Hand-over note, visit to a group of component plants

The customer runs machine tools and transfer lines in its own plants and pays for every repair. It is refitting the feed axes and needs a brushless AC servo motor with holding brake, tachometer and encoder. It wants 3,000 a year and aims to pay no more than 1,200 euros each.

**Duty.** 17.5 Nm continuous, 52 Nm for a second, 2,000 rpm, both ways (3.67 kW). Still air, 0 to 40 °C, coolant splash, IP65. A belt pulls with 1,500 N at the middle of the shaft end. Bearings should run 20,000 hours under that load. With power off, the motor must hold a parked axis that pulls with 9 Nm.

**What stays on the machines**
- Mounting faces: pilot 130 j6, 3.5 mm high. Some machines use four 14 mm clearance holes on a 215 mm circle, others four M10 threads on 165 mm. One motor must fit both.
- Pulleys: shaft end 32 k6 x 60, key 10 x 8, M10 end thread.
- Drives: 300 V DC, 30 A continuous, 90 A for a second. They expect three commutation signals and 3 V a phase from the tachometer for each 1,000 rpm. The machine control reads a 5 V incremental encoder.
- Cables: power plug of shell size 20, one 12-pin and one 17-pin M23 plug.

**Room.** 550 mm behind the mounting face. The body must stay within a 215 mm square around the shaft axis; signal plugs may stand outside it. The power connection may reach 165 mm above the axis with its cable plugged in.

**Handling and repair.** At most 45 kg, because two fitters lift it into the machine. Encoders fail most often. A fitter wants to change one at the machine within an hour, without setting the commutation again.

## Design

**What the belt and the drive ask for**

Three load cases settle the motor: 17.5 Nm without end in still air, 52 Nm for a second, and 1,500 N of belt pull at 30 mm from the mounting face. The drive caps the current at 30 A and 90 A. The pulley sits directly on the shaft, so there is no gearing and the motor makes all the torque itself.

**Torque from ferrite and length**

Neodymium magnets would shorten the motor, but the brief allows 550 mm and the price aim is tight. I take ferrite: 18 segments of 131 g, 2.4 kg in all, 12 mm thick, in six poles. The stator stack is 160 mm long with a 107 mm bore. Continuous duty then asks for a shear of 17.5 / (2π × 0.0535² × 0.16) = 6.1 kPa in the air gap, which is modest.

The 36 slots are skewed by one slot pitch against cogging. Each holds 13 turns of five 1.2 mm wires. I estimate 0.69 Nm/A with hot magnets and rate the motor at 26.3 A, or 0.67 Nm/A. Eleven turns would need 26.3 × 13 / 11 = 31 A, more than the drive gives. Cold, the estimate is 0.82 Nm/A, so the back-EMF at 2,000 rpm is 0.82 × 209.4 = 172 V, well under 300 V.

At this volume the motor uses 960,000 stator sheets a year, so they are stamped from 0.5 mm electrical steel. The rotor core sees a nearly steady field; 80 stamped sheets of 2 mm mild steel do there.

**Getting rid of the heat without a fan**

Two phases carry current at a time: 2 × 0.13 Ω × 26.3² = 180 W cold, about 250 W hot. Iron, seals and brake bring the total to some 350 W. A fan would carry that off easily, but it is a wearing part in coolant mist and the customer pays for it. I leave it out and make the housing the radiator.

An iron housing of this shape loses on mass. It holds 2.5 litres of metal: 6.8 kg in aluminium, 18 kg in iron, which lifts the motor from 38 to 49 kg. A die-cast aluminium barrel needs draft, and 1° over 265 mm is 4.6 mm of radius to bore away. An extruded 6063 profile has no draft and brings its 24 grooves along free.

The stator is shrunk in with 0.25 mm. At 160 °C the housing opens by 0.54 mm and the stack drops in. With both at 120 °C, 0.06 mm of grip is left, and a 6 mm pin locks the stack against turning.

**Keeping the magnets on**

At 2,000 rpm each magnet pulls outward with 0.131 × 0.0465 × 209.4² = 267 N. Glue alone is not enough for a motor that runs for years, so 0.4 mm of glass tape is wound over them. Its hoop stress is about 12 MPa. Stainless end plates and glued rings trap the tape's edges. The banded rotor measures 105.8 mm, which leaves a 0.6 mm gap.

**Which bearing may move**

The housing is aluminium and the shaft steel. If the front bearing were fixed, 266 mm of aluminium lying between it and the brake would shift the brake's gap by 266 × 11e-6 × 60 = 0.18 mm at 60 K, nearly half of its 0.4 mm. So the 6206 beside the brake is fixed, by a retainer and a circlip, and the front 6208 floats against a wave spring of 255 N. It floats in a steel sleeve, because an aluminium bore would open round it with heat.

With the bearings 252.5 mm apart, the belt loads the front one with 1,500 × 307 / 252.5 = 1,824 N, or 1.89 kN with the rotor's weight. At a rating of 29 kN that gives (29 / 1.89)³ million turns, about 30,000 hours at 2,000 rpm.

The C45 shaft bends with 45 Nm at its 32 mm shoulder, 14 MPa before the notch. Even tripled by a sharp corner that is 42 MPa, far below the 250 or so that C45 bears in rotating bending. At 52 Nm the output key presses on the pulley with 3,250 N over 3 × 35 mm, 31 MPa, where even grey iron bears 50.

**Two shields for everything else**

The front shield has both hole patterns; the rear shield grows a neck that holds brake and tachometer. Both are die-cast in A380, as are drum, encoder cap and power elbow. Three thousand a year pays for the dies, and cored pockets and holes save milling, which serves the price. Seats are machined afterwards. The encoder adapter is turned from 6061.

**Holding, and three kinds of signal**

The brake is a bought permanent-magnet unit of 14 Nm, released by 24 V. Against the 9 Nm axis its rating gives a factor of 14 / 9 = 1.6.

An encoder with commutation tracks would save a circuit board, but every new encoder would then need aligning. So commutation stays inside: a six-pole magnet ring on the shaft runs in a small wound stator, the tachometer, and under three Hall latches 40° apart. The stator's carrier can be turned by a little under 3° each way and is then clamped. The encoder sits outermost, behind an Oldham coupling.

**Leads and seals**

A power socket pointing upward would pass 165 mm once plugged in, so a cast elbow turns it to the rear. Its two rear screws lean 15° outward so that a straight driver passes the arm. The power leads have slack loops behind the coil heads, for wiring the socket outside the elbow. The brake's leads cross the rear shield through a coupler with a plug on each side. A thermal switch trips the drive at 140 °C. The 12-pin and 17-pin signal sockets cannot be swapped.

O-rings seal the round joints and the elbow, gaskets the signal sockets, and an FKM lip seal runs on the shaft.

**Building it and opening it again**

The stator goes into the hot housing first; then the open housing is wired and the elbow closed. The front shield follows. The rotor enters from behind with the rear shield already on it. Brake, tachometer and Hall board are stacked into the neck, and the encoder end closes it.

To change an encoder, the fitter undoes three screws and draws the whole encoder end back by about 45 mm, within the 550 mm. The coupling parts by itself. Drum and cap come off on the bench, and the tachometer is never touched. Four M5 threads take a puller for the front shield.

**Check against the brief**

- 17.5 Nm at 2,000 rpm: to be tested. I estimate 120 °C in the winding, against 155 °C for class F.
- 52 Nm: to be tested, at 78 A. I estimate 230 kA/m on the magnets' edges against a knee of 260 at 0 °C, so the drive's limit must be set to 78 A, not left at 90.
- Drive current: 26.3 and 78 A by estimate, to be tested together with the torque.
- Belt load and 20,000 hours: to be tested, because of the grease's life; the fatigue life is about 30,000 hours by calculation.
- Holding 9 Nm: not yet shown for a hot motor. The rating is 14 Nm, but heat weakens the brake's magnets, so its maker must confirm 9 Nm hot. The brake is weaker than the motor's continuous torque, so heavier hanging axes need a counterweight.
- IP65: to be tested.
- Mounting face and shaft end: met, with both hole patterns, key 10 x 8 and M10 thread as asked. The pilot is drawn at 130.00 x 3.5 mm and the shaft end at 32.01 x 60 mm, inside j6 and k6.
- Sockets: shell 20, 12 and 17 pins, as asked. The customer must still tell us the contact layout and pin-out of its cables.
- Encoder signal: 5 V incremental, as asked; the line count is open and has to come from the machine control's data.
- Room: met, with 491 mm behind the face, 192 mm square, and 148 mm above the axis. The power socket's centre lies at 128.5 mm, so any plug up to 73 mm across stays under 165.
- Mass: met by estimate, 38 kg of the 45 allowed.
- Tachometer voltage and commutation signals: to be tested.
- Encoder change within an hour: to be timed. Commutation left as it was: met.
- Price: not costed; that must be done against the 1,200 euros before release. Ferrite, extrusion, die castings and a standard brake serve it.

One weak spot remains in repair: the brake comes out only after the tachometer, so changing a brake does mean setting the commutation again.

design.py (build123d, millimetres) builds the pieces and their assembly, and ends with product, the parts list, where each made piece names the folder of its shop programs. Its other words: bodies: what moves as one, the first standing still; joins: how the copies of a body hold; joints: a tree, each at 0 in the pose drawn; cables: drawn only; order: each copy with the way it comes from, and how far; show: about six seconds of the product at work; stands: false if it is held, hung or bolted down; mounted: what a wall, door or bench holds; yearly: how many are made in a year; spec: the ratings, loads, sizes and flows of such a product; drives: what moves each axis; tools: tool points with their payload. Part 1 of 3:

FILE: design.py
"""Brushless AC servo motor, frame 112: 17.5 Nm, 2000 rpm, with holding brake, tachometer and encoder.

Round pieces are built along their own Z, which points to the rear, with Y upward.
A station (..._AT) is a distance behind the mounting face. Turned outlines are (radius, z) lists.
"""

import math
from functools import cache

from build123d import *


# ---- General
STOCK = 0.6  # machining stock on the die castings
PLAY, REAR_PLAY = 0.08, 0.1  # comes off every spigot, and off the rear shield's large one
GLUE = 0.15  # play of a glued seat
PROUD = 0.2  # a clamped ring stands this far out of its seat
PRESS = 0.04  # added to the rotor's seats
SEAM = 0.2  # the shoulders at both ends of the drum stand back by this, so that the faces under the screws bear
LEAD = 0.6  # lead-in chamfers
PITCH = {2.5: 0.45, 3: 0.5, 4: 0.7, 5: 0.8, 6: 1, 8: 1.25, 10: 1.5}
CORE_DRILL = {2.5: 2.05, 3: 2.5, 4: 3.3, 5: 4.2, 6: 5, 8: 6.8, 10: 8.5}
CLEAR_DRILL = {2.5: 2.9, 3: 3.4, 4: 4.5, 5: 5.5, 6: 6.6}
DRILL_POINT = 140
GLAND = {2: (1.5, 2.7), 1.5: (1.25, 2)}  # O-ring cord: groove's depth under the bore, its width
FACE_GLAND = (30, 1.5, 1.15, 2)  # the O-rings of the power elbow: bore, cord, groove's depth and width
GASKET, GASKET_FITTED = 1, 0.8

FLANGE, FLANGE_T, FLANGE_CORNER = 192, 17, 20
AXIS = FLANGE / 2
PILOT_D, PILOT_H, PILOT_RIM = 130, 3.5, 3.5
BOLT_CIRCLE, BOLT_HOLE = 215, 14
THREAD_CIRCLE, FLANGE_THREAD, FLANGE_RUN_OUT = 165, 12, 2.3
RECESS_D, RECESS_AT = 115, 5.5
CHUCK_PAD_R, CHUCK_PAD_W = 60.5, 19
RING_POCKET_R, RING_POCKET_DEPTH = (66, 85), 13
RIB_W, EJECTOR_R, EJECTOR_D = 4, 75, 8
DIAGONAL_BOSS = ((48, 46.5), (69, 50))  # the edge of the boss round an M10 hole
SCREW_POCKET, SCREW_POCKET_DEPTH = ((66, 89), (27.5, 89), (66, 61)), 11
RIM_CORE = (90, 4.6, 57)  # slots in the flange's back, under the housing: distance, width, length
CORNER_CORES, CORE_PIN_D, CORE_DEPTH = ((88, 73), (73, 88), (66.3, 66.3), (51.5, 51.5)), 4.6, 13  # like the slots, they keep the casting's walls even
TIE_X, TIE_Y = 57.5, 78
TIE_SCREWS = [(sx * TIE_X, sy * TIE_Y) for sy in (1, -1) for sx in (1, -1)]
SPARE_HOLES = [(y, x) for x, y in TIE_SCREWS]  # a second hole in each corner, left empty
SEAL_ID, SEAL_D, SEAL_W, SEAL_AT = 38, 52, 7, 3
SEAL_HUB_D, SEAL_LIP_D = 58, 50
FRONT_BEARING, FRONT_BEARING_AT = (40, 80, 18), 15.5  # 6208, floats in a steel sleeve
FRONT_WEB_AT, FRONT_HUB_D, FRONT_HUB_END = 11.5, 95, 35
SLEEVE_D, SLEEVE_L, FLOAT = 88, FRONT_HUB_END - FRONT_WEB_AT, 0.05  # shrinking in takes 0.03 of the float
SLEEVE_SHRINK = 0.12  # the shield goes on at 160 C, and still grips when the motor is hot
SLEEVE_RELIEF, SLEEVE_GRIP_AT = 0.2, 20  # the seat is undercut beside the stiff web, which would close the sleeve's bore
WAVE_SPRING = (70, 79, 0.8, 4, 7)  # bore, outside, strip, waves, free height: 85 N/mm, 255 N and 975 MPa as fitted, 220 N hot
SPIGOT_L, SPIGOT_WALL, SPIGOT_CORD = 8, 5, 2  # both shields
PULLER_CIRCLE, PULLER_THREAD, PULLER_BOSS_END = 100, 9, 20  # four blind M5 holes, by which the shield is drawn off its bearing
DOWEL_D, DOWEL_L, DOWEL_IN, DOWEL_SPOT = 4, 10, 6, (44, -77)  # clocks each shield
DOWEL_HOLE, DOWEL_HOLE_DEPTH = 4.3, 4.5

# ---- Housing
BODY, BODY_END = 189, 282
BODY_L = BODY_END - FLANGE_T
FIN_REACH, CORNER_FACET = 63.5, 8
GROOVES = ((36, 41.5, 12), (46.5, 52, 9), (55, 61, 9))  # from, to, depth
FIN_TIP_R, GROOVE_ROOT_R, FACET_R = 0.8, 2.5, 5
REAR_BORE, EXTRUDED_BORE = 162, 160
TIE_THREAD = 14
EYE_X, EYE_IN, EYE_THREAD = 81, 63, 14  # M6 for two lifting eyes DIN 580, diagonally in the upper channels; the eyes come out once the motor is mounted
EARTH_AT, EARTH_STUD_L, LUG_T, LOCK_WASHER = 261, 20, 1, (5.3, 10, 0.6)  # the earth stud stands in the bare bore, opposite the lead hole
PLATE, PLATE_R, PLATE_AT, PLATE_SHIFT, PLATE_RIVETS = (40, 76, 0.5), 1, 71, 8, 70
RIVET_D, RIVET_L, RIVET_HOLE_DEPTH, PLATE_HOLE = 2, 5, 6, 2.2

# ---- Stator
STATOR_D, STATOR_BORE, STACK_L, STACK_AT = 165, 107, 160, 60
STACK_END, STACK_MIDDLE = STACK_AT + STACK_L, STACK_AT + STACK_L / 2
SHRINK = 0.25  # the housing goes on at 160 C; 0.06 is left with both at 120 C, and its wall bears 80 MPa when cold
STATOR_PIN, STATOR_NOTCH, NOTCH_ANGLE = (6, 14), (6.15, 2.2), 270  # a pin from below, in the stack's groove, clocks and locks it
STATOR_SHEET, SLOTS, POLES = 0.5, 36, 6
SLOT_PITCH = 360 / SLOTS
SKEW = SLOT_PITCH
SLOT_MOUTH, TOOTH_TIP = 2.5, 1
SLOT_NEAR, SLOT_FAR, SLOT_R = (55.5, 3.5), (75, 5.2), 1.5  # (radius, half width)
LINER_T, LINER_CUFF = 0.25, 3
FIRST_SLOT = 15  # puts the axes of U, V and W at the Hall latches' angles
SLOT_ANGLES = [FIRST_SLOT + k * SLOT_PITCH for k in range(SLOTS)]
# 13 turns of 5 x 1.2 wire in each slot: 43 % fill, 0.13 ohm a phase cold, 0.82 Nm/A cold and 0.69 with the magnets at 100 C, 172 V at 2000 rpm.
# 26.3 A in two phases loses 250 W; with iron, seals and brake 350 W, which leaves the winding at 120 C in still air of 40 C.
TURNS = 13
# phase: its first slot, and the inner radius of its coil heads' tier; paper lies round each tier
PHASES = {"U": (0, 70.5), "V": (4, 63), "W": (8, 55.5)}
TIER_T, HEAD_START, HEAD_L, COIL_STUB = 7.2, 8, 32, 5  # radial; the others are measured from the stack's face
COIL_SIDES = (1, 6)  # the slots of one coil; a phase has one for each pole, so that no two heads share a place in the tier

# ---- Rotor
ROTOR_SEAT_D, CORE_D, ROTOR_SHEET = 52, 81, 2
ROTOR_KEY = (12, 8, 140, 5)  # DIN 6885 A; a north pole lies over it, in line with the shaft's other keys and its flat
MAGNET_T, MAGNET_L, MAGNET_ARC, MAGNET_ROWS = 12, 53, 52, 3  # 78 A puts 230 kA/m on their edges; the knee lies at 260 at 0 C
MAGNET_R = CORE_D / 2 + MAGNET_T
NOSE_W, NOSE_H = 5.4, 2  # between the magnets
BAND_T = 0.4
END_PLATE_BORE, END_PLATE_T, END_RIM_L, END_RIM_R, END_STEP = 48, 6, 14, (47, 50), 3
BAND_RING_L, BAND_RING_T = 11, 1.5

# ---- Rear shield
DISC_D, DISC_T, DISC_WEB = 188, 7.5, 4.5
LUG_D, LUG_H, SPOT_FACE = 15, 12.5, 16
NECK_D, NECK_L = 127, 69
NECK_SPIGOT_D, NECK_SPIGOT_L, NECK_BORE, COVER_CORD = 122, 6, 117, 1.5
NECK_END = NECK_L + NECK_SPIGOT_L
NECK_DRAFT = 0.55
GUSSET_T, GUSSET_R, GUSSET_H = 4, 89, 62
NECK_RIB_R, NECK_RIB_W, NECK_SCREW_R, NECK_THREAD = 48.5, 8, 54.5, 10
NECK_RIB_CORE = (56, 6, 24)  # radius, diameter, depth
DRUM_SCREWS, CLAMP_SCREWS = (30, 150, 270), (90, 210, 330)
FORK_ANGLE, FORK_GAP, FORK_T, FORK_R = 240, 8, 2.5, 53  # two ribs for the timing pin, which leave 3 degrees of trim each way
PRY_ANGLES, PRY_D, PRY_DEPTH = (0, 240), 12, 2.5  # notches at the drum's seam
REAR_FLOOR = DISC_T - DISC_WEB
REAR_BEARING = (30, 62, 16)  # 6206, the fixed bearing: beside it, heat changes the brake's gap by 0.02
REAR_BEARING_AT = BODY_END + REAR_FLOOR - REAR_BEARING[2]
REAR_HUB_D, REAR_HUB_L, REAR_HOLE_D = 71, 14, 54  # the floor touches the outer ring only
SUPPORT_RING = (30, 42, 2.5)  # DIN 988 S, between the inner ring and its circlip
RETAINER_D, RETAINER_T, RETAINER_BORE, RETAINER_CIRCLE, RETAINER_SINK = 88, 5, 48, 76, (8, 4.5)  # screwed from the neck
BRAKE_SEAT, BRAKE_CIRCLE, BRAKE_BOSS_L, BRAKE_PILOT_L = 8.5, 86, 3, 4  # the ribs' feet are bored to centre the brake's flange
COUPLER_SPOT, COUPLER_D, COUPLER_BORE, COUPLER_LIP = (52, 60), 7, 5, 2  # the brake's feed-through in the floor: radius and angle
BRAKE_PLUG_L = 10
TACHO_PAD_X, TACHO_PAD_W, TACHO_PAD_END, TACHO_SOCKET_Z = 65, 28, 56, 40

# ---- Brake
BRAKE_D, BRAKE_L, BRAKE_FLANGE_D, BRAKE_FLANGE_T, BRAKE_BORE = 78, 34, 94, 5, 38
BRAKE_AT, BRAKE_GAP, BRAKE_PLAY = BODY_END + BRAKE_SEAT, 0.4, 0.04  # the gap is set by the shims on both sides of the hub
BRAKE_HUB_AT, BRAKE_HUB_L, BRAKE_HUB_BORE, SHIM = 310, 24, 25, 0.5
BRAKE_KEY = (8, 7, 18, 4)  # DIN 6885 A: width, height, length, seat's depth

# ---- Tachometer
TACHO_D, TACHO_BORE, TACHO_L, TACHO_SHEET = 76, 45, 12, 0.5
TACHO_SLOTS, TACHO_SLOT_R, TACHO_SLOT_D, TACHO_MOUTH = 18, 27.5, 6.5, 1.5
TACHO_HEAD, TACHO_HEAD_R, TACHO_LINER_T, TACHO_CUFF = 5, 33, 0.2, 1
TACHO_WIRE, TACHO_TURNS = 0.5, 60  # in each slot: 3 V a phase for each 1000 rpm
CARRIER_D, CARRIER_L, CARRIER_FLANGE_D, CARRIER_FLANGE_T, CARRIER_LIP_D = 83, 35, 100, 5, 70
GUARD_BORE, GUARD_L = 80, 21  # the carrier's skirt, which keeps the leads off the brake's armature
TIMING_PIN, TACHO_NOTCH = (2.5, 20), (2.6, 1.8)  # through the carrier: inside it clocks the sheets, outside it lies in the shield's fork
DRUM_SEAT_AT = BODY_END + NECK_END
CARRIER_END = DRUM_SEAT_AT + PROUD
TACHO_AT = CARRIER_END - TACHO_L
CLAMP, CLAMP_HOLE = (7, 4.4, 12, 2), 4.3  # reach inward and outward of its screw, width, thickness; 0.8 Nm draws its heel down
TACHO_HUB_AT, TACHO_HUB_L, TACHO_HUB_BORE, TACHO_COLLAR_D = 338, 35, 20, 30
TACHO_MAGNET, TACHO_MAGNET_Z, TACHO_SCREW_Z = (34, 44, 20), 6, 31
FLAT_DEPTH, FLAT_L = 1, 8
MAGNET_FLAT = 16  # the ring's bore has a flat under a north pole, in line with the hub's set screw
BOARD_D, BOARD_HOLE, BOARD_T, BOARD_CIRCLE, BOARD_SCREWS, SPACER_L = 94, 32, 1.6, 87, (60, 180, 300), 8
BOARD_SCREW_HOLE, BOARD_NOTCH_D = 3.2, 10
BOARD_AT = CARRIER_END + SPACER_L
HALL_R, HALL_ANGLES = 20.5, (50, 90, 130)  # on the axes of the three phases, of motor and tachometer alike
PLUG_R, PLUG_H, PLUG_PITCH = 34, 2.2, 1.25  # the mouths of the board's two plugs

# ---- Tacho housing (the drum), encoder adapter and cap
DRUM_AT, DRUM_L, DRUM_D, DRUM_END_D, DRUM_WALL = BODY_END + NECK_L, 39, 128, 122, 3.5
DRUM_HOLE_D, DRUM_FLOOR_T = 34, 4
WELL_D, WELL_FLOOR, WELL_WALL, WELL_SEAL = 7.4, 10, 2.5, (4.1, 7, 1)  # the drum's screws sit on bonded seals in cored wells
ADAPTER_AT, ADAPTER_L, ADAPTER_D = DRUM_AT + DRUM_L, 46, 88
ADAPTER_SPIGOT_D, ADAPTER_SPIGOT_L, ADAPTER_CIRCLE, ADAPTER_THREAD = 70, 6, 54, 10
ADAPTER_FLANGE_T, CAP_CIRCLE = 5, 80
FLUTE_W, SCALLOP_W, SCALLOP_R, NICK_DEPTH = 8, 22, 40, 1.2
ENCODER_D, ENCODER_L, ENCODER_Z, ENCODER_PILOT, ENCODER_SHAFT = 58, 46, 17, (50, 3), (6, 10)  # synchro flange 58
ENCODER_CIRCLE, ENCODER_SCREWS, ENCODER_THREAD = 42, (90, 210, 330), 7  # the M4 holes in its pilot's face
ENCODER_SINK, ADAPTER_ROOM_D, ADAPTER_BORE = (7.5, 5), 62, 30  # counterbore for those screws; room for encoder and coupling
ENCODER_AT = ADAPTER_AT + ENCODER_Z
# Oldham coupling with clamp hubs, whose blind bores stop on the shafts' ends; its tenon enters only after the drum's spigot has centred
COUPLING_D, COUPLING_L, COUPLING_HUB_L, COUPLING_DEPTH, COUPLING_FLOAT, TENON = 25, 28, 10, 8.5, 0.5, (6, 3)
COUPLING_SLIT, COUPLING_SCREW = 1, (8.3, 3.5, 4.5)  # where the clamp screw's head bears
COUPLING_AT = ENCODER_AT - ENCODER_PILOT[1] - ENCODER_SHAFT[1] + COUPLING_DEPTH - COUPLING_L
CAP_AT, CAP_L, CAP_FLANGE_T, CAP_WALL = ADAPTER_AT + ADAPTER_L, 55, 6, 3
CAP_CONE_R, CAP_RIB_R, CAP_RIB_W, CAP_RIB_STEP = (38.5, 31), (43.5, 31), 3.5, 30  # the ribs run out into the cone
CAP_PAD_Y, CAP_PAD_W, CAP_SOCKET_Z, CAP_PAD_THREAD = 33.5, 27, 41, 8.5

# ---- Power elbow and sockets
ELBOW_AT, ELBOW_BASE, ELBOW_BASE_T = 255, 38, 6
COLUMN_W, COLUMN_D, COLUMN_H, NOTCH = 34, 34, 52, 6
ARM_Z, ARM_R, ARM_FLANGE_Y, ARM_FLANGE_T = 34, 17.5, 20, 8  # the arm is round underneath
ARM_END = ARM_FLANGE_Y + ARM_FLANGE_T
SCREW_LEAN, LEAN_SEAT = 15, 5.2  # the two screws under the arm lean outward, so that a straight driver passes it
LEAD_HOLE, ELBOW_THREAD, SOCKET_THREAD = 24, 8, 6
LEAD_BUSH = (22, LEAD_HOLE + 0.2, 14.5)  # keeps the leads off the hole's edge
POWER_HOLES, POWER_BARREL, POWER_FLANGE_T, POWER_BACK = 29.4, (31.75, 18), 3, (28.6, 10)  # flange, barrel and rear boss of MIL-C-5015 shell 20
POWER_PINS, CONTROL_PINS = (16, 3.6), (18, 1.6)  # circle, diameter: four contacts of size 8 on the diagonals; one of size 16 at each side and in the middle
SIGNAL_FLANGE, SIGNAL_HOLES, SIGNAL_BARREL, SIGNAL_FLANGE_T, SIGNAL_BACK = 25, 19.8, (23, 17), 2.5, 10  # M23 x 1
SIGNAL_HOLE, SIGNAL_THREAD = 20, 5.8
TACHO_INSERT, ENCODER_INSERT = ((12, 9), (4.6, 3)), ((13, 11), (6.4, 5), (0, 1))  # (circle, pins): 12 and 17 pins, so that the cables can't be swapped

SHAFT_D, SHAFT_END_L, K6 = 32, 60, 0.01
KEY, KEY_AT, KEY_TURN = (10, 8, 45, 5), -33, 255
END_THREAD, END_SINK_D = 22, 14
BRAKE_KEY_AT = BRAKE_HUB_AT + BRAKE_HUB_L / 2
TAIL_D, TAIL_END, TAIL_CENTRE_D = 10, COUPLING_AT + COUPLING_DEPTH, 4.5
REAR_CLIP_AT = REAR_BEARING_AT + REAR_BEARING[2] + SUPPORT_RING[2]
# diameter, and the station where it ends behind the seal
SHAFT_STEPS = [
    (SHAFT_D + K6, 0),
    (SEAL_ID, SEAL_AT + SEAL_W + 0.5),
    (FRONT_BEARING[0] + K6, FRONT_BEARING_AT + FRONT_BEARING[2]),
    (47, STACK_AT - END_PLATE_T - 2),
    (END_PLATE_BORE + PRESS, STACK_AT),
    (ROTOR_SEAT_D + PRESS, STACK_END),
    (END_PLATE_BORE + PRESS, STACK_END + END_PLATE_T + 2),
    (46, REAR_BEARING_AT - 12),
    (37, REAR_BEARING_AT),
    (REAR_BEARING[0] + K6, REAR_CLIP_AT + 5),
    (29.5, BRAKE_HUB_AT - SHIM),
    (BRAKE_HUB_BORE - 0.02, TACHO_HUB_AT),
    (TACHO_HUB_BORE - 0.03, TACHO_HUB_AT + TACHO_HUB_L),
    (TAIL_D - 0.02, TAIL_END),
]
# name: groove's diameter, its start, its width, the ring's thickness and outside diameter
CLIPS = {
    "rear": (28.6, REAR_CLIP_AT - 0.1, 1.6, 1.5, 35.6),  # DIN 471 30
    "brake": (23.9, BRAKE_HUB_AT + BRAKE_HUB_L + SHIM, 1.3, 1.2, 29.9),  # DIN 471 25
}


# ---------------------------------------------------------------- helpers
def tan(degrees):
    return math.tan(math.radians(degrees))


def polar(radius, degrees):
    return radius * math.cos(math.radians(degrees)), radius * math.sin(math.radians(degrees))


def circle_of(diameter, angles):
    return [polar(diameter / 2, a) for a in angles]


def square_of(side):
    return [(sx * side / 2, sy * side / 2) for sx, sy in ((1, 1), (-1, 1), (-1, -1), (1, -1))]


def turned_by(point, degrees):
    x, y = polar(1, degrees)
    return (point[0] * x - point[1] * y, point[0] * y + point[1] * x, *point[2:])


AXES, DIAGONALS = (0, 90, 180, 270), (45, 135, 225, 315)


def outline(points, plane=Plane.XY):
    """A sketch through the points; a third number rounds that corner."""
    if sum(a[0] * b[1] - b[0] * a[1] for a, b in zip(points, [*points[1:], points[0]])) < 0:
        points = points[::-1]
    with BuildSketch(plane) as sketch:
        Polygon(*[p[:2] for p in points], align=None)
        for radius in sorted({p[2] for p in points if len(p) > 2}):
            corners = [p[:2] for p in points if p[2:] == (radius,)]
            fillet([v for v in sketch.vertices() if any(math.dist((v.X, v.Y), c) < 1e-4 for c in corners)], radius)
    return sketch.sketch


def section(points):
    """Half a section through the axis, to be revolved."""
    return outline(points, Plane.XZ)


def band(inner, outer, start, end):
    return [(inner, start), (outer, start), (outer, end), (inner, end)]


def gland(bore, cord, middle):
    """An O-ring's groove in a spigot that enters this bore."""
    depth, width = GLAND[cord]
    return band(bore / 2 - depth, bore / 2 + 1, middle - width / 2, middle + width / 2)


def drill_depth(size, thread):
    return thread + 2 * PITCH[size]


def blind(diameter, depth):
    """The outline that a drill leaves under z = 0."""
    return [(diameter / 2, -depth), (0, -depth - diameter / 2 / tan(DRILL_POINT / 2))]


@cache
def drilled(diameter, depth):
    with BuildPart() as hole:
        revolve(section([(0, 1), (diameter / 2, 1), *blind(diameter, depth)]), Axis.Z)
    return hole.part


@cache
def tapped(size, thread, depth=None):
    """A tapped hole under z = 0, with the core drill's hole beyond its thread."""
    core = CORE_DRILL[size]
    with BuildPart() as hole:
        revolve(section([(0, 1), (size / 2, 1), (size / 2, -thread), (core / 2, -thread), *blind(core, depth or drill_depth(size, thread))]), Axis.Z)
    return hole.part


def on_face(points, z, front=False):
    """Places on a face square to the axis, each looking out of the metal."""
    return [Pos(x, y, z) * Rot(180 if front else 0, 0, 0) for x, y in points]


def radial(angle, radius, z):
    """A place on a round's outside, looking outward."""
    return Rot(0, 0, angle) * Pos(radius, 0, z) * Rot(0, 90, 0)


UP = (Align.CENTER, Align.CENTER, Align.MIN)
DOWN = (Align.CENTER, Align.CENTER, Align.MAX)


# ---------------------------------------------------------------- front shield
@cache
def flange_pockets():
    """The ring pocket and the screw pocket of one eighth of the flange, and their mirror images."""
    (x0, y0), (x1, y1) = DIAGONAL_BOSS
    (inner, outer), depth, slope = RING_POCKET_R, RING_POCKET_DEPTH + STOCK, (y1 - y0) / (x1 - x0)
    lean, mouth = depth * tan(3), Plane.XY.offset(-STOCK)
    corner, tip, heel = SCREW_POCKET
    with BuildPart() as pockets:
        revolve(section([(inner, -STOCK), (outer, -STOCK), (outer - lean, RING_POCKET_DEPTH), (inner + lean, RING_POCKET_DEPTH)]), Axis.Z, 45)
        extrude(outline([(0, RIB_W / 2), (AXIS, RIB_W / 2), (AXIS, y0 + slope * (AXIS - x0)), (0, y0 - slope * x0)], mouth), depth, taper=3, mode=Mode.INTERSECT)
        with Locations((EJECTOR_R, 0, -STOCK)):
            Cone(EJECTOR_D / 2, EJECTOR_D / 2 + lean, depth, align=UP, mode=Mode.SUBTRACT)
        fillet([edge for edge in pockets.edges() if edge.bounding_box().size.Z > depth / 2], 1.8)
        fillet(pockets.edges().group_by(Axis.Z)[-1], 1)
        extrude(outline([(*corner, 3), (*tip, 3), (*heel, 8.5)], mouth), SCREW_POCKET_DEPTH + STOCK, taper=3)
        fillet(pockets.edges().filter_by_position(Axis.Z, SCREW_POCKET_DEPTH - 0.01, SCREW_POCKET_DEPTH + 0.01), 1)
        mirror(about=Plane.XZ)
    return pockets.part


FRONT_SPIGOT_END = FLANGE_T + SPIGOT_L
FRONT_GLAND_AT = FLANGE_T + SPIGOT_L / 2 - 0.5
SEAL_END = SEAL_AT + SEAL_W
FRONT_PARTING = FLANGE_T + STOCK
SPIGOT_R = (STATOR_D - PLAY) / 2
FRONT_SHIELD_BACK = [(SPIGOT_R - LEAD, FRONT_SPIGOT_END), (SPIGOT_R, FRONT_SPIGOT_END - 2 * LEAD), (SPIGOT_R, FLANGE_T)]
FRONT_SHIELD_SEAT = [
    (SLEEVE_D / 2 + LEAD, FRONT_HUB_END), (SLEEVE_D / 2, FRONT_HUB_END - LEAD), (SLEEVE_D / 2, SLEEVE_GRIP_AT),
    (SLEEVE_D / 2 + SLEEVE_RELIEF, SLEEVE_GRIP_AT - 2 * LEAD), (SLEEVE_D / 2 + SLEEVE_RELIEF, FRONT_WEB_AT)]
FRONT_SHIELD_PILOT = [(PILOT_D / 2 - LEAD, -PILOT_H), (PILOT_D / 2, LEAD - PILOT_H), (PILOT_D / 2, 0)]
FRONT_SHIELD_SEAL = [(SEAL_D / 2 + LEAD, SEAL_AT), (SEAL_D / 2, SEAL_AT + LEAD), (SEAL_D / 2, SEAL_END), (SEAL_LIP_D / 2, SEAL_END), (SEAL_LIP_D / 2, FRONT_WEB_AT + 1)]


@cache
def flange_cores():
    distance, width, length = RIM_CORE
    with BuildPart() as cores:
        with BuildSketch(Plane.XY.offset(FRONT_PARTING)):
            with PolarLocations(distance, 4):
                SlotOverall(length, width, rotation=90)
            with PolarLocations(0, 4), Locations(*CORNER_CORES):
                Circle(CORE_PIN_D / 2)
        extrude(amount=-CORE_DEPTH, taper=3)
    return cores.part


@cache
def front_shield_casting():
    half, back = FLANGE / 2, FRONT_PARTING
    rim, floor, hub, seat = PILOT_D / 2 - PILOT_RIM, RECESS_D / 2, FRONT_HUB_D / 2, SLEEVE_D / 2 - STOCK
    hub_end, spigot_end, pilot_end = FRONT_HUB_END + STOCK, FRONT_SPIGOT_END + STOCK, -PILOT_H - STOCK
    with BuildPart() as casting:
        corners = [turned_by((*p, 4), a) for a in AXES for p in ((half, half - FLANGE_CORNER), (half - FLANGE_CORNER, half))]
        extrude(outline(corners, Plane.XY.offset(back)), back + STOCK, dir=(0, 0, -1), taper=1.5)
        chamfer(casting.edges().group_by(Axis.Z)[0], STOCK + LEAD)
        Cylinder(floor + 5.5, 4 * FLANGE_T, mode=Mode.SUBTRACT)
        with PolarLocations(0, 4):
            add(flange_pockets(), mode=Mode.SUBTRACT)
        # pilot, recess, seal hub and bearing hub
        revolve(section([
            (PILOT_D / 2 + STOCK, -STOCK), (PILOT_D / 2 + STOCK - 0.1, pilot_end), (rim + 0.3, pilot_end), (floor, RECESS_AT, 1.5),
            (SEAL_HUB_D / 2 + 2, RECESS_AT, 1.5), (SEAL_HUB_D / 2 - 0.4, SEAL_AT - STOCK), (SEAL_D / 2 - STOCK, SEAL_AT - STOCK),
            (SEAL_LIP_D / 2 - STOCK, FRONT_WEB_AT + STOCK), (seat - 0.8, FRONT_WEB_AT + STOCK), (seat, hub_end), (hub, hub_end), (hub + 1, RECESS_AT + 4.5, 2),
            (floor + 3.8, RECESS_AT + 4.5, 2), (floor + 4.4, back), (PILOT_D / 2, back)]), Axis.Z)
        # spigot
        revolve(section([(SPIGOT_R - SPIGOT_WALL - 0.5, back), (SPIGOT_R + STOCK + 0.2, back), (SPIGOT_R + STOCK, spigot_end), (SPIGOT_R - SPIGOT_WALL, spigot_end)]), Axis.Z)
        # bosses for the puller's threads, and ribs
        with Locations(*on_face(circle_of(PULLER_CIRCLE, AXES), RECESS_AT + 2)):
            Cone(5.2, 4.6, PULLER_BOSS_END - RECESS_AT - 2, align=UP)
        for angle in AXES:
            rib = [(hub - 2, RECESS_AT + 2), (floor + 6, RECESS_AT + 2), (floor + 6, back - 1), (SPIGOT_R - 3, back - 1), (SPIGOT_R - 3, spigot_end - 3), (hub - 2, spigot_end - 1)]
            add(drafted_rib(rib, RIB_W + 0.6, 1.5).rotate(Axis.Z, angle))
        # three pads for the chuck
        with PolarLocations(0, 3, start_angle=30):
            add(chuck_pad(), mode=Mode.SUBTRACT)
        # cored holes
        with Locations(*on_face(circle_of(BOLT_CIRCLE, DIAGONALS), -STOCK)):
            Cone(BOLT_HOLE / 2 - 0.4, BOLT_HOLE / 2 - 1.1, back + STOCK, align=UP, mode=Mode.SUBTRACT)
        with Locations(*on_face(circle_of(THREAD_CIRCLE, DIAGONALS), -STOCK)):
            Cone(3.95, 3.35, FLANGE_THREAD + 2, align=UP, mode=Mode.SUBTRACT)
        with Locations(*on_face(circle_of(PULLER_CIRCLE, AXES), RECESS_AT)):
            Cone(1.9, 1.45, PULLER_THREAD, align=UP, mode=Mode.SUBTRACT)
        add(flange_cores(), mode=Mode.SUBTRACT)
    return casting.part


def drafted_rib(points, thickness, draft):
    """A rib in the XZ plane that thins toward +Z."""
    low, high = min(p[1] for p in points), max(p[1] for p in points)
    tip = thickness / 2 - (high - low) * tan(draft)
    with BuildPart() as rib:
        extrude(section(points), thickness, both=True)
        extrude(outline([(-thickness / 2, low), (thickness / 2, low), (tip, high), (-tip, high)], Plane.YZ), FLANGE, mode=Mode.INTERSECT)
    return rib.part


def chuck_pad():
    with BuildPart() as pad:
        with BuildSketch(Plane.XY.offset(-PILOT_H)):
            Circle(CHUCK_PAD_R + 0.3)
            with Locations((CHUCK_PAD_R, 0)):
                Rectangle(16, CHUCK_PAD_W + 0.6, mode=Mode.INTERSECT)
        extrude(amount=PILOT_H + RECESS_AT, taper=3)
    return pad.part


def make_front_shield():
    with BuildPart() as shield:
        add(front_shield_casting())
        far, inside = FLANGE, SPIGOT_R - SPIGOT_WALL - 2
        # turned from the rear: hub's end, sleeve's seat, spigot, back face, groove
        revolve(section([(0, FRONT_HUB_END), (inside, FRONT_HUB_END), (inside, FRONT_SPIGOT_END), *FRONT_SHIELD_BACK, (far, FLANGE_T), (far, far), (0, far)]), Axis.Z, mode=Mode.SUBTRACT)
        revolve(section([(0, FRONT_HUB_END), *FRONT_SHIELD_SEAT, (0, FRONT_WEB_AT)]), Axis.Z, mode=Mode.SUBTRACT)
        revolve(section(gland(STATOR_D, SPIGOT_CORD, FRONT_GLAND_AT)), Axis.Z, mode=Mode.SUBTRACT)
        # turned from the front: pilot, mounting face, seal seat
        revolve(section([(0, -PILOT_H), *FRONT_SHIELD_PILOT, (far, 0), (far, -far), (0, -far)]), Axis.Z, mode=Mode.SUBTRACT)
        revolve(section([(0, 0), (SEAL_HUB_D / 2 + 3, 0), (SEAL_HUB_D / 2 + 3, SEAL_AT), *FRONT_SHIELD_SEAL, (0, FRONT_WEB_AT + 1)]), Axis.Z, mode=Mode.SUBTRACT)
        with Locations(*circle_of(BOLT_CIRCLE, DIAGONALS)):
            Hole(BOLT_HOLE / 2)
        with Locations(*TIE_SCREWS, *SPARE_HOLES):
            Hole(CLEAR_DRILL[6] / 2)
        with Locations(*on_face(circle_of(THREAD_CIRCLE, DIAGONALS), 0, front=True)):
            add(tapped(10, FLANGE_THREAD, FLANGE_THREAD + FLANGE_RUN_OUT), mode=Mode.SUBTRACT)
        with Locations(*on_face(circle_of(PULLER_CIRCLE, AXES), RECESS_AT, front=True)):
            add(tapped(5, PULLER_THREAD), mode=Mode.SUBTRACT)
        with Locations((*DOWEL_SPOT, FLANGE_T)):
            add(drilled(DOWEL_HOLE, DOWEL_HOLE_DEPTH), mode=Mode.SUBTRACT)
    return shield.part


SLEEVE_R = ((FRONT_BEARING[1] + FLOAT) / 2, (SLEEVE_D + SLEEVE_SHRINK) / 2)


def make_bearing_sleeve():
    with BuildPart() as sleeve:
        revolve(section(band(*SLEEVE_R, 0, SLEEVE_L)), Axis.Z)
        chamfer(sleeve.edges().filter_by(GeomType.CIRCLE), LEAD)
    return sleeve.part


# ---------------------------------------------------------------- housing
def housing_outline():
    """The extruded profile: (x, y, corner radius)."""
    half, side = BODY / 2, []
    for start, end, depth in GROOVES:
        side += [(half, start, FIN_TIP_R), (half - depth, start, GROOVE_ROOT_R), (half - depth, end, GROOVE_ROOT_R), (half, end, FIN_TIP_R)]
    side += [(half, FIN_REACH, FIN_TIP_R), (FIN_REACH + CORNER_FACET, FIN_REACH, FACET_R)]
    quarter = side + [(y, x, r) for x, y, r in side[::-1]]
    return [turned_by(p, a) for a in AXES for p in quarter]


STATOR_SHOULDER = STACK_END - FLANGE_T
HOUSING_BORE = [(STATOR_D / 2 + LEAD, 0), (STATOR_D / 2, 2 * LEAD), (STATOR_D / 2, STATOR_SHOULDER), (REAR_BORE / 2, STATOR_SHOULDER), (REAR_BORE / 2, BODY_L - 2 * LEAD), (REAR_BORE / 2 + LEAD, BODY_L)]
# on the top face: (x, z)
EYES = [(-EYE_X, EYE_IN), (EYE_X, BODY_L - EYE_IN)]
RIVETS = [(PLATE_SHIFT, PLATE_AT - FLANGE_T + side * PLATE_RIVETS / 2) for side in (-1, 1)]


def on_top(points, height):
    return [Pos(x, height, z) * Rot(-90, 0, 0) for x, z in points]


# the seats of the elbow's screws, in the elbow's own frame, and where their axes meet the housing
UPRIGHT_SEATS = [Pos(side * POWER_HOLES / 2, -POWER_HOLES / 2, ELBOW_BASE_T) for side in (-1, 1)]
LEANING_SEATS = [Pos(side * POWER_HOLES / 2, POWER_HOLES / 2, LEAN_SEAT) * Rot(0, side * SCREW_LEAN, 0) for side in (1, -1)]
ELBOW_FEET = [seat * Pos(0, 0, -ELBOW_BASE_T) for seat in UPRIGHT_SEATS] + [seat * Pos(0, 0, -LEAN_SEAT / math.cos(math.radians(SCREW_LEAN))) for seat in LEANING_SEATS]
ELBOW_PAD = Plane((0, BODY / 2, ELBOW_AT - FLANGE_T), x_dir=(-1, 0, 0), z_dir=(0, 1, 0)).location


def make_housing():  # bore, end faces and the pad under the elbow are masked from the paint
    with BuildPart() as housing:
        extrude(outline(housing_outline()), BODY_L)
        revolve(section([(0, 0), *HOUSING_BORE, (0, BODY_L)]), Axis.Z, mode=Mode.SUBTRACT)
        with Locations(*on_face(TIE_SCREWS, 0, front=True), *on_face(TIE_SCREWS, BODY_L)):
            add(tapped(6, TIE_THREAD), mode=Mode.SUBTRACT)
        with Locations(*on_face([DOWEL_SPOT], 0, front=True), *on_face([DOWEL_SPOT], BODY_L)):
            Cylinder(DOWEL_D / 2, DOWEL_IN + 2, align=DOWN, mode=Mode.SUBTRACT)
            add(drilled(DOWEL_D - 0.2, DOWEL_IN + 2), mode=Mode.SUBTRACT)
        with Locations(ELBOW_PAD):
            Cylinder(LEAD_HOLE / 2, BODY / 4, align=DOWN, mode=Mode.SUBTRACT)
        with Locations(*[ELBOW_PAD * foot for foot in ELBOW_FEET]):
            add(tapped(3, ELBOW_THREAD), mode=Mode.SUBTRACT)
        with Locations(*on_top(RIVETS, BODY / 2)):
            add(drilled(RIVET_D, RIVET_HOLE_DEPTH), mode=Mode.SUBTRACT)
        with Locations(*on_top(EYES, FIN_REACH)):
            add(tapped(6, EYE_THREAD), mode=Mode.SUBTRACT)
        with Locations(radial(NOTCH_ANGLE, 0, STACK_MIDDLE - FLANGE_T)):
            Cylinder(STATOR_PIN[0] / 2, BODY, align=UP, mode=Mode.SUBTRACT)
        with Locations(radial(270, 0, EARTH_AT - FLANGE_T)):
            Cylinder(5 / 2, BODY, align=UP, mode=Mode.SUBTRACT)
    return housing.part


def make_rating_plate():
    with BuildPart() as plate:
        with BuildSketch():
            RectangleRounded(*PLATE[:2], PLATE_R)
            with GridLocations(0, PLATE_RIVETS, 1, 2):
                Circle(PLATE_HOLE / 2, mode=Mode.SUBTRACT)
        extrude(amount=PLATE[2])
    return plate.part


# ---------------------------------------------------------------- stator
def slot_outline():
    """One slot along +X, from inside the bore."""
    tip = STATOR_BORE / 2
    side = [(tip - 1, SLOT_MOUTH / 2), (tip + TOOTH_TIP, SLOT_MOUTH / 2), SLOT_NEAR, (*SLOT_FAR, SLOT_R)]
    return [(p[0], -p[1], *p[2:]) for p in side] + side[::-1]


def notch_outline(radius, width, depth, angle):
    """A notch in a sheet's rim."""
    side = [(radius + 1, width / 2), (radius - depth, width / 2, 0.3)]
    return [turned_by(p, angle) for p in side + [(x, -y, *rest) for x, y, *rest in side[::-1]]]


STATOR_GROOVE = notch_outline(STATOR_D / 2, *STATOR_NOTCH, NOTCH_ANGLE)  # the stacking tool's slanted bar lies in it and sets the skew


def make_stator_sheet():
    slot, notch = outline(slot_outline()), outline(STATOR_GROOVE)
    with BuildPart() as sheet:
        with BuildSketch():
            Circle((STATOR_D + SHRINK) / 2)
            Circle(STATOR_BORE / 2, mode=Mode.SUBTRACT)
            with PolarLocations(0, SLOTS, start_angle=FIRST_SLOT):
                add(slot, mode=Mode.SUBTRACT)
            add(notch, mode=Mode.SUBTRACT)
        extrude(amount=STATOR_SHEET)
    return sheet.part


def slot_room(inset):
    (near, narrow), (far, wide) = SLOT_NEAR, SLOT_FAR
    side = [(near + inset, narrow - inset), (far - SLOT_R - inset / 2, wide - inset - 0.13), (far - inset, wide - SLOT_R - inset / 2)]
    return [(x, -y) for x, y in side] + side[::-1]


def skewed(face, overhang):
    """A slot's content, twisted with the stack, which runs from z = 0 to STACK_L."""
    length = STACK_L + 2 * overhang
    twist = SKEW * length / STACK_L
    return Solid.extrude_linear_with_rotation(face.moved(Pos(0, 0, -overhang) * Rot(0, 0, -twist / 2)), (0, 0, 0), (0, 0, length), twist)


def make_slot_liner():  # liner and wedge as one tube
    with BuildPart() as liner:
        add(skewed((outline(slot_room(0.03)) - outline(slot_room(0.03 + LINER_T))).face(), LINER_CUFF))
    return liner.part


def make_phase_winding(phase):
    """Six coils in series, wound in turn to the left and to the right. The bends from slot to tier are drawn as steps"""
    inner = PHASES[phase][1]
    outer, cuff, overrun = inner + TIER_T, LINER_CUFF + 0.2, 4
    twist = SKEW * (STACK_L / 2 + cuff) / STACK_L
    start, span = COIL_SIDES[0] * SLOT_PITCH, (COIL_SIDES[1] - COIL_SIDES[0]) * SLOT_PITCH
    wires, riser = slot_room(LINER_T + 0.08), band(inner + 0.5, outer - 0.5, -2.8, 2.8)
    with BuildPart() as side:
        add(skewed(outline(wires).face(), cuff))
        for face_z, way in ((0, -1), (STACK_L, 1)):
            frame = Plane.XY.rotated((0, 0, way * twist))
            extrude(outline(wires, frame.offset(face_z + way * cuff)), COIL_STUB - cuff, dir=(0, 0, way))
            extrude(outline(riser, frame.offset(face_z + way * (COIL_STUB - 1))), HEAD_START, dir=(0, 0, way))
    with BuildPart() as coil:
        with PolarLocations(0, 2, start_angle=start, angular_range=2 * span):
            add(side.part)
        for face_z, way in ((0, -1), (STACK_L, 1)):
            head = section([(*p, 1.5) for p in band(inner, outer, face_z + way * HEAD_START, face_z + way * HEAD_L)])
            revolve(head.rotate(Axis.Z, start + way * twist - overrun), Axis.Z, span + 2 * overrun)
    with BuildPart() as winding:
        with PolarLocations(0, POLES):
            add(coil.part)
        middle, level = (inner + outer) / 2, STACK_L + HEAD_L - 4.5
        jumper = section(band(middle - 1.2, middle + 1.2, level - 1.2, level + 1.2))
        revolve(jumper.rotate(Axis.Z, start + span / 2), Axis.Z, 360 - 360 / POLES)
    return winding.part


PAPER_START = COIL_STUB + 0.3


def make_head_paper(phase):
    """The collar round a phase's tier: between it and the next phase, or the housing."""
    bore = 2 * (PHASES[phase][1] + TIER_T) + 0.05
    return make_ring(bore, bore + 2 * LINER_T, HEAD_L - PAPER_START)


def make_thermal_switch():
    with BuildPart() as switch:
        Box(7, 16, 3.5, align=UP)
        fillet(switch.edges().filter_by(Axis.Y), 1)
    return switch.part


# ---------------------------------------------------------------- rotor
POLE_ANGLES = [k * 360 / POLES for k in range(POLES)]
KEY_TOP = ROTOR_SEAT_D / 2 - ROTOR_KEY[3] + ROTOR_KEY[1] + 0.3
CORE_KEYWAY = [(ROTOR_SEAT_D / 2 - 2, -ROTOR_KEY[0] / 2 - 0.03), (KEY_TOP, -ROTOR_KEY[0] / 2 - 0.03, 0.5), (KEY_TOP, ROTOR_KEY[0] / 2 + 0.03, 0.5), (ROTOR_SEAT_D / 2 - 2, ROTOR_KEY[0] / 2 + 0.03)]


def make_rotor_sheet():
    keyway = outline(CORE_KEYWAY)
    with BuildPart() as sheet:
        with BuildSketch():
            Circle(CORE_D / 2)
            with PolarLocations(CORE_D / 2, POLES, start_angle=180 / POLES):
                RectangleRounded(2 * NOSE_H, NOSE_W, 0.6)
            Circle(ROTOR_SEAT_D / 2, mode=Mode.SUBTRACT)
            add(keyway, mode=Mode.SUBTRACT)
        extrude(amount=ROTOR_SHEET)
    return sheet.part


END_PLATE_OUTSIDE = [(END_RIM_R[1] - LEAD, END_RIM_L), (END_RIM_R[1], END_RIM_L - LEAD), (END_RIM_R[1], END_STEP + 1.5), (MAGNET_R, END_STEP - 1.5), (MAGNET_R, 0)]
END_PLATE_INSIDE = [(END_RIM_R[0], END_RIM_L), (END_RIM_R[0], END_PLATE_T + 2), (END_RIM_R[0] - 2, END_PLATE_T), (END_PLATE_BORE / 2 + LEAD, END_PLATE_T), (END_PLATE_BORE / 2, END_PLATE_T - LEAD)]


def make_rotor_end_plate():  # the balancing putty goes under its rim
    with BuildPart() as plate:
        revolve(section([*END_PLATE_OUTSIDE[::-1], *END_PLATE_INSIDE, (END_PLATE_BORE / 2, LEAD), (END_PLATE_BORE / 2 + LEAD, 0)]), Axis.Z)
    return plate.part


BAND_RING_R = (END_RIM_R[1] + BAND_T + GLUE / 2, MAGNET_R + BAND_T)


def make_band_ring():
    inner, outer = BAND_RING_R
    with BuildPart() as ring:
        revolve(section([(END_RIM_R[0], 0), (inner, 0), (inner, BAND_RING_T - BAND_RING_L + LEAD), (inner + LEAD, BAND_RING_T - BAND_RING_L), (outer, BAND_RING_T - BAND_RING_L), (outer, BAND_RING_T), (END_RIM_R[0], BAND_RING_T)]), Axis.Z)
    return ring.part


def make_magnet():
    with BuildPart() as magnet:
        revolve(section(band(CORE_D / 2 + 0.05, MAGNET_R, -MAGNET_L / 2, MAGNET_L / 2)).rotate(Axis.Z, -MAGNET_ARC / 2), Axis.Z, MAGNET_ARC)
    return magnet.part


def make_rotor_band():
    edge = [(END_RIM_R[1], END_RIM_L - 1.5), *END_PLATE_OUTSIDE[2:4]]
    under = [(r, -z) for r, z in edge] + [(r, STACK_L + z) for r, z in edge[::-1]]
    with BuildPart() as tape:
        revolve(section(under + [(r + BAND_T, z) for r, z in under[::-1]]), Axis.Z)
    return tape.part


def shaft_outline():
    """From the output end to the tail; each step's outer edge is chamfered."""
    radius, tail = SHAFT_STEPS[0][0] / 2, SHAFT_STEPS[-1][0] / 2
    points = [(radius - 1, -SHAFT_END_L), (radius, 1 - SHAFT_END_L)]
    for (d, z), (following, _) in zip(SHAFT_STEPS, SHAFT_STEPS[1:]):
        a, b = d / 2, following / 2
        edge = abs(b - a) if abs(b - a) < 2 * LEAD else LEAD
        corner = [(a, z), (b - edge, z), (b, z + edge)] if b > a else [(a, z - edge), (a - edge, z), (b, z)]
        points += [p for k, p in enumerate(corner) if k == 0 or math.dist(p, corner[k - 1]) > 1e-6]
    return points + [(tail, TAIL_END - LEAD), (tail - LEAD, TAIL_END)]


FLAT_AT = TACHO_HUB_AT + TACHO_SCREW_Z
FLAT_R = TACHO_HUB_BORE / 2 - FLAT_DEPTH
KEYWAYS = {"output": (KEY, SHAFT_D, KEY_AT), "rotor": (ROTOR_KEY, ROTOR_SEAT_D, STACK_MIDDLE), "brake": (BRAKE_KEY, BRAKE_HUB_BORE, BRAKE_KEY_AT)}


def make_shaft():  # the rotor's seat is knurled, the seal's land induction-hardened and ground
    with BuildPart() as shaft:
        revolve(section([(0, -SHAFT_END_L), *shaft_outline(), (0, TAIL_END)]), Axis.Z)
        for diameter, start, width, _, outside in CLIPS.values():
            revolve(section(band(diameter / 2, outside / 2, start, start + width)), Axis.Z, mode=Mode.SUBTRACT)
        with Locations(*on_face([(0, 0)], -SHAFT_END_L, front=True)):
            add(tapped(10, END_THREAD), mode=Mode.SUBTRACT)
            Cone(0, END_SINK_D / 2, END_SINK_D / 2 / tan(30), align=DOWN, mode=Mode.SUBTRACT)
        with Locations((0, 0, TAIL_END)):
            Cone(0, TAIL_CENTRE_D / 2, TAIL_CENTRE_D / 2 / tan(30), align=DOWN, mode=Mode.SUBTRACT)
        for (width, height, length, depth), diameter, station in KEYWAYS.values():
            with BuildSketch(Plane(radial(0, diameter / 2 - depth, station))):
                SlotOverall(length, width)
            extrude(amount=height, mode=Mode.SUBTRACT)
        with Locations(radial(0, FLAT_R, FLAT_AT)):
            Box(FLAT_L, TACHO_HUB_BORE, 2 * FLAT_DEPTH, align=UP, mode=Mode.SUBTRACT)
    return shaft.part


# ---------------------------------------------------------------- rear shield
REAR_SPIGOT_R, NECK_SPIGOT_R = (REAR_BORE - REAR_PLAY) / 2, (NECK_SPIGOT_D - PLAY) / 2
REAR_GLAND_AT, NECK_GLAND_AT = 0.5 - SPIGOT_L / 2, NECK_L + 2.5
REAR_SHIELD_FRONT = [(REAR_SPIGOT_R - LEAD, -SPIGOT_L), (REAR_SPIGOT_R, 2 * LEAD - SPIGOT_L), (REAR_SPIGOT_R, 0)]
REAR_SHIELD_SEAT = [(REAR_BEARING[1] / 2 + LEAD, -REAR_HUB_L), (REAR_BEARING[1] / 2, LEAD - REAR_HUB_L), (REAR_BEARING[1] / 2, REAR_FLOOR)]
BRAKE_PILOT_END = BRAKE_SEAT + BRAKE_PILOT_L
REAR_SHIELD_BRAKE = [(BRAKE_FLANGE_D / 2 + LEAD, BRAKE_PILOT_END + LEAD), (BRAKE_FLANGE_D / 2, BRAKE_PILOT_END - LEAD), (BRAKE_FLANGE_D / 2, BRAKE_SEAT)]
PRY_SPOTS = circle_of(NECK_SPIGOT_D + PRY_D + 0.1, PRY_ANGLES)
NECK_SHOULDER = NECK_L - SEAM
REAR_SHIELD_NECK = [
    (NECK_SPIGOT_R - LEAD, NECK_END), (NECK_SPIGOT_R, NECK_END - 2 * LEAD), (NECK_SPIGOT_R, NECK_SHOULDER), (NECK_D / 2 - LEAD, NECK_SHOULDER), (NECK_D / 2 + LEAD, NECK_SHOULDER - 2 * LEAD)]
CARRIER_SEAT = NECK_END + PROUD - CARRIER_FLANGE_T
REAR_SHIELD_CARRIER = [(CARRIER_FLANGE_D / 2 + LEAD, NECK_END), (CARRIER_FLANGE_D / 2, NECK_END - LEAD), (CARRIER_FLANGE_D / 2, CARRIER_SEAT)]
GUSSET_ANGLES = [math.degrees(math.atan2(y, x)) for x, y in TIE_SCREWS + SPARE_HOLES]

TACHO_SOCKET = radial(0, TACHO_PAD_X, TACHO_SOCKET_Z)


@cache
def rib_cores():
    """From the front, under the neck's ribs"""
    radius, diameter, depth = NECK_RIB_CORE
    with BuildPart() as cores:
        with Locations(*on_face(circle_of(2 * radius, DRUM_SCREWS + CLAMP_SCREWS), REAR_FLOOR)):
            Cone(diameter / 2, diameter / 2 - depth * tan(2.2), depth, align=UP)
    return cores.part


@cache
def sink_cores():
    """From the neck, where the retainer's screws are sunk"""
    diameter, depth = RETAINER_SINK
    with BuildPart() as cores:
        with Locations(*on_face(circle_of(RETAINER_CIRCLE, AXES), BRAKE_SEAT + STOCK)):
            Cone(diameter / 2 - STOCK - 0.3, diameter / 2 - STOCK, depth, align=DOWN)
    return cores.part


@cache
def rear_shield_casting():
    lean, top, hub_end, spigot_end = NECK_END * tan(NECK_DRAFT), NECK_END + STOCK, -REAR_HUB_L - STOCK, -SPIGOT_L - STOCK
    neck, bore, seat, pad = NECK_D / 2, NECK_BORE / 2, REAR_BEARING[1] / 2 - STOCK, BRAKE_FLANGE_D / 2 - 1.5
    with BuildPart() as casting:
        revolve(section([
            (REAR_HOLE_D / 2, REAR_FLOOR - STOCK), (seat - 0.6, REAR_FLOOR - STOCK), (seat, hub_end), (REAR_HUB_D / 2, hub_end), (REAR_HUB_D / 2 + 0.8, REAR_FLOOR, 2),
            (REAR_SPIGOT_R - SPIGOT_WALL - 0.6, REAR_FLOOR, 2), (REAR_SPIGOT_R - SPIGOT_WALL, spigot_end), (REAR_SPIGOT_R + STOCK, spigot_end), (REAR_SPIGOT_R + STOCK + 0.2, -STOCK),
            (DISC_D / 2, -STOCK), (DISC_D / 2 - 0.3, DISC_T, 1.5), (neck + lean, DISC_T, 1.5), (neck, NECK_L + STOCK), (NECK_SPIGOT_R + STOCK + 0.2, NECK_L + STOCK), (NECK_SPIGOT_R + STOCK, top),
            (bore, top), (bore - lean, DISC_T, 1.5), (pad + 0.5, DISC_T), (pad, BRAKE_SEAT + STOCK), (REAR_HOLE_D / 2 + 0.4, BRAKE_SEAT + STOCK)]), Axis.Z)
        # lugs and gussets
        for x, y in TIE_SCREWS:
            with BuildSketch(Plane.XY.offset(-STOCK)):
                SlotCenterPoint((0.99 * x, 0.99 * y), (x, y), LUG_D)
            extrude(amount=LUG_H + 2 * STOCK, taper=2)
        gusset = drafted_rib([(neck - 2, DISC_T - 1), (GUSSET_R, DISC_T - 1), (neck - 0.5, GUSSET_H), (neck - 2, GUSSET_H)], GUSSET_T + 0.8, 1)
        for angle in GUSSET_ANGLES:
            add(gusset.rotate(Axis.Z, angle))
        # ribs in the neck, which take the screws of drum and tachometer
        foot = BRAKE_FLANGE_D / 2 - STOCK
        rib = drafted_rib([
            (foot - 0.3, DISC_T - 1), (bore + 1.2, DISC_T - 1), (bore + 1.2, top), (NECK_RIB_R, top), (BRAKE_FLANGE_D / 2 + LEAD + 0.1, BRAKE_PILOT_END + 1),
            (foot, BRAKE_PILOT_END - 0.5)], NECK_RIB_W + 2 * lean, NECK_DRAFT)
        for angle in DRUM_SCREWS + CLAMP_SCREWS:
            add(rib.rotate(Axis.Z, angle))
        prong = drafted_rib([(FORK_R - lean, DISC_T - 1), (bore + 1.2, DISC_T - 1), (bore + 1.2, top), (FORK_R, top)], FORK_T + 2 * lean, NECK_DRAFT)
        for side in (-1, 1):
            add(prong.moved(Rot(0, 0, FORK_ANGLE) * Pos(0, side * (FORK_GAP + FORK_T) / 2)))
        # pad for the tachometer's socket
        with BuildSketch(Plane.XY.offset(DISC_T - 1)):
            with Locations((TACHO_PAD_X + STOCK + 0.7, 0)):
                Rectangle(7.5, TACHO_PAD_W + 1.5, align=(Align.MAX, Align.CENTER))
        extrude(amount=TACHO_PAD_END - DISC_T + 1, taper=NECK_DRAFT)
        # bosses for the brake's screws and the retainer's
        with Locations(*on_face(circle_of(BRAKE_CIRCLE, DIAGONALS), REAR_FLOOR + 1, front=True)):
            Cone(4.9, 4.5, REAR_FLOOR + 1 + BRAKE_BOSS_L, align=UP)
        with Locations(*on_face(circle_of(RETAINER_CIRCLE, AXES), REAR_FLOOR + 1, front=True)):
            Cone(5.4, 4.8, REAR_FLOOR + 1 - hub_end, align=UP)
        # cored holes
        with Locations(*on_face(TIE_SCREWS, -STOCK)):
            Cone(2.5, 3, LUG_H + 2 * STOCK, align=UP, mode=Mode.SUBTRACT)
        with Locations(*on_face(circle_of(RETAINER_CIRCLE, AXES), hub_end)):
            Cone(2.05, 1.55, REAR_HUB_L - 4, align=UP, mode=Mode.SUBTRACT)
        add(rib_cores(), mode=Mode.SUBTRACT)
        add(sink_cores(), mode=Mode.SUBTRACT)
    return casting.part


def make_rear_shield():
    with BuildPart() as shield:
        add(rear_shield_casting())
        far, between = FLANGE, REAR_HUB_D / 2 + 10
        # turned from the front: hub's end, bearing's seat, spigot, face, groove
        revolve(section([(0, -REAR_HUB_L), (between, -REAR_HUB_L), (between + 20, -REAR_HUB_L), (between + 22, -SPIGOT_L), *REAR_SHIELD_FRONT, (far, 0), (far, -far), (0, -far)]), Axis.Z, mode=Mode.SUBTRACT)
        revolve(section([(0, -REAR_HUB_L), *REAR_SHIELD_SEAT, (0, REAR_FLOOR)]), Axis.Z, mode=Mode.SUBTRACT)
        revolve(section(gland(REAR_BORE, SPIGOT_CORD, REAR_GLAND_AT)), Axis.Z, mode=Mode.SUBTRACT)
        # turned from the rear: neck's end and spigot, groove, carrier's seat, brake's pilot and seat
        revolve(section([(0, NECK_END), *REAR_SHIELD_NECK, (NECK_D / 2 + LEAD, far), (0, far)]), Axis.Z, mode=Mode.SUBTRACT)
        revolve(section(gland(NECK_SPIGOT_D, COVER_CORD, NECK_GLAND_AT)), Axis.Z, mode=Mode.SUBTRACT)
        revolve(section([(0, NECK_END), *REAR_SHIELD_CARRIER, (0, CARRIER_SEAT)]), Axis.Z, mode=Mode.SUBTRACT)
        revolve(section([(0, BRAKE_PILOT_END + LEAD), *REAR_SHIELD_BRAKE, (0, BRAKE_SEAT)]), Axis.Z, mode=Mode.SUBTRACT)
        with Locations(*on_face(PRY_SPOTS, NECK_L - PRY_DEPTH)):
            Cylinder(PRY_D / 2, 2 * PRY_DEPTH, align=UP, mode=Mode.SUBTRACT)
        with Locations(*on_face(TIE_SCREWS, LUG_H)):
            Hole(CLEAR_DRILL[6] / 2)
            Cylinder(SPOT_FACE / 2, 2, align=UP, mode=Mode.SUBTRACT)
        with Locations(*on_face(circle_of(2 * NECK_SCREW_R, DRUM_SCREWS + CLAMP_SCREWS), NECK_END)):
            add(tapped(4, NECK_THREAD), mode=Mode.SUBTRACT)
        with Locations(*on_face(circle_of(BRAKE_CIRCLE, DIAGONALS), BRAKE_SEAT)):
            Cylinder(2, BRAKE_SEAT + BRAKE_BOSS_L + 1, align=DOWN, mode=Mode.SUBTRACT)
        with Locations((*polar(*COUPLER_SPOT), REAR_FLOOR)):
            Cylinder(COUPLER_D / 2, 4 * DISC_WEB, mode=Mode.SUBTRACT)
        with Locations(*on_face(circle_of(RETAINER_CIRCLE, AXES), BRAKE_SEAT)):
            CounterBoreHole(CLEAR_DRILL[4] / 2, RETAINER_SINK[0] / 2, RETAINER_SINK[1])
        with Locations(*on_face([DOWEL_SPOT], 0, front=True)):
            add(drilled(DOWEL_HOLE, DOWEL_HOLE_DEPTH), mode=Mode.SUBTRACT)
        with Locations(TACHO_SOCKET):
            with Locations((TACHO_SOCKET_Z - TACHO_PAD_END - 2, 0)):
                Box(TACHO_PAD_END + 2 - TACHO_SOCKET_Z + TACHO_PAD_W / 2, 2 * TACHO_PAD_W, 3, align=(Align.MIN, Align.CENTER, Align.MIN), mode=Mode.SUBTRACT)
            Cylinder(SIGNAL_HOLE / 2, 12, align=DOWN, mode=Mode.SUBTRACT)
            with Locations(*square_of(SIGNAL_HOLES)):
                add(tapped(2.5, SIGNAL_THREAD), mode=Mode.SUBTRACT)
    return shield.part


RETAINER_AT = BODY_END - REAR_HUB_L - PROUD  # its nose meets the outer ring first
RETAINER_NOSE = REAR_BEARING_AT - RETAINER_AT
RETAINER_NOSE_R = REAR_BEARING[1] / 2 - 0.1


def make_bearing_retainer():
    with BuildPart() as retainer:
        revolve(section([
            (RETAINER_BORE / 2, 0), (REAR_HOLE_D / 2, 0), (REAR_HOLE_D / 2, -RETAINER_NOSE), (RETAINER_NOSE_R - LEAD, -RETAINER_NOSE),
            (RETAINER_NOSE_R, LEAD - RETAINER_NOSE), (RETAINER_NOSE_R, 0), (RETAINER_D / 2, 0), (RETAINER_D / 2, RETAINER_T), (RETAINER_BORE / 2, RETAINER_T)]), Axis.Z)
        with Locations(*circle_of(RETAINER_CIRCLE, AXES)):
            Hole(4 / 2)
    return retainer.part


# ---------------------------------------------------------------- tachometer
TACHO_GROOVE = notch_outline(TACHO_D / 2, *TACHO_NOTCH, FORK_ANGLE)


def make_tacho_sheet():
    notch = outline(TACHO_GROOVE)
    with BuildPart() as sheet:
        with BuildSketch():
            Circle((TACHO_D - GLUE) / 2)
            Circle(TACHO_BORE / 2, mode=Mode.SUBTRACT)
            with PolarLocations(TACHO_SLOT_R, TACHO_SLOTS):
                Circle(TACHO_SLOT_D / 2, mode=Mode.SUBTRACT)
                Rectangle(TACHO_SLOT_D, TACHO_MOUTH, align=(Align.MAX, Align.CENTER), mode=Mode.SUBTRACT)
            add(notch, mode=Mode.SUBTRACT)
        extrude(amount=TACHO_SHEET)
    return sheet.part


TACHO_LINER_D = TACHO_SLOT_D - 0.05
TACHO_LINER_BORE = TACHO_LINER_D - 2 * TACHO_LINER_T


def make_tacho_winding():
    with BuildPart() as winding:
        with Locations((0, 0, -2)), PolarLocations(TACHO_SLOT_R, TACHO_SLOTS):
            Cylinder(TACHO_LINER_BORE / 2 - 0.025, TACHO_L + 4, align=UP)
        for face_z, way in ((0, -1), (TACHO_L, 1)):
            revolve(section([(*p, 1) for p in band(TACHO_BORE / 2 + 0.7, TACHO_HEAD_R, face_z + way * (TACHO_CUFF + 0.2), face_z + way * TACHO_HEAD)]), Axis.Z)
    return winding.part


CARRIER_R = (CARRIER_FLANGE_D - PLAY) / 2
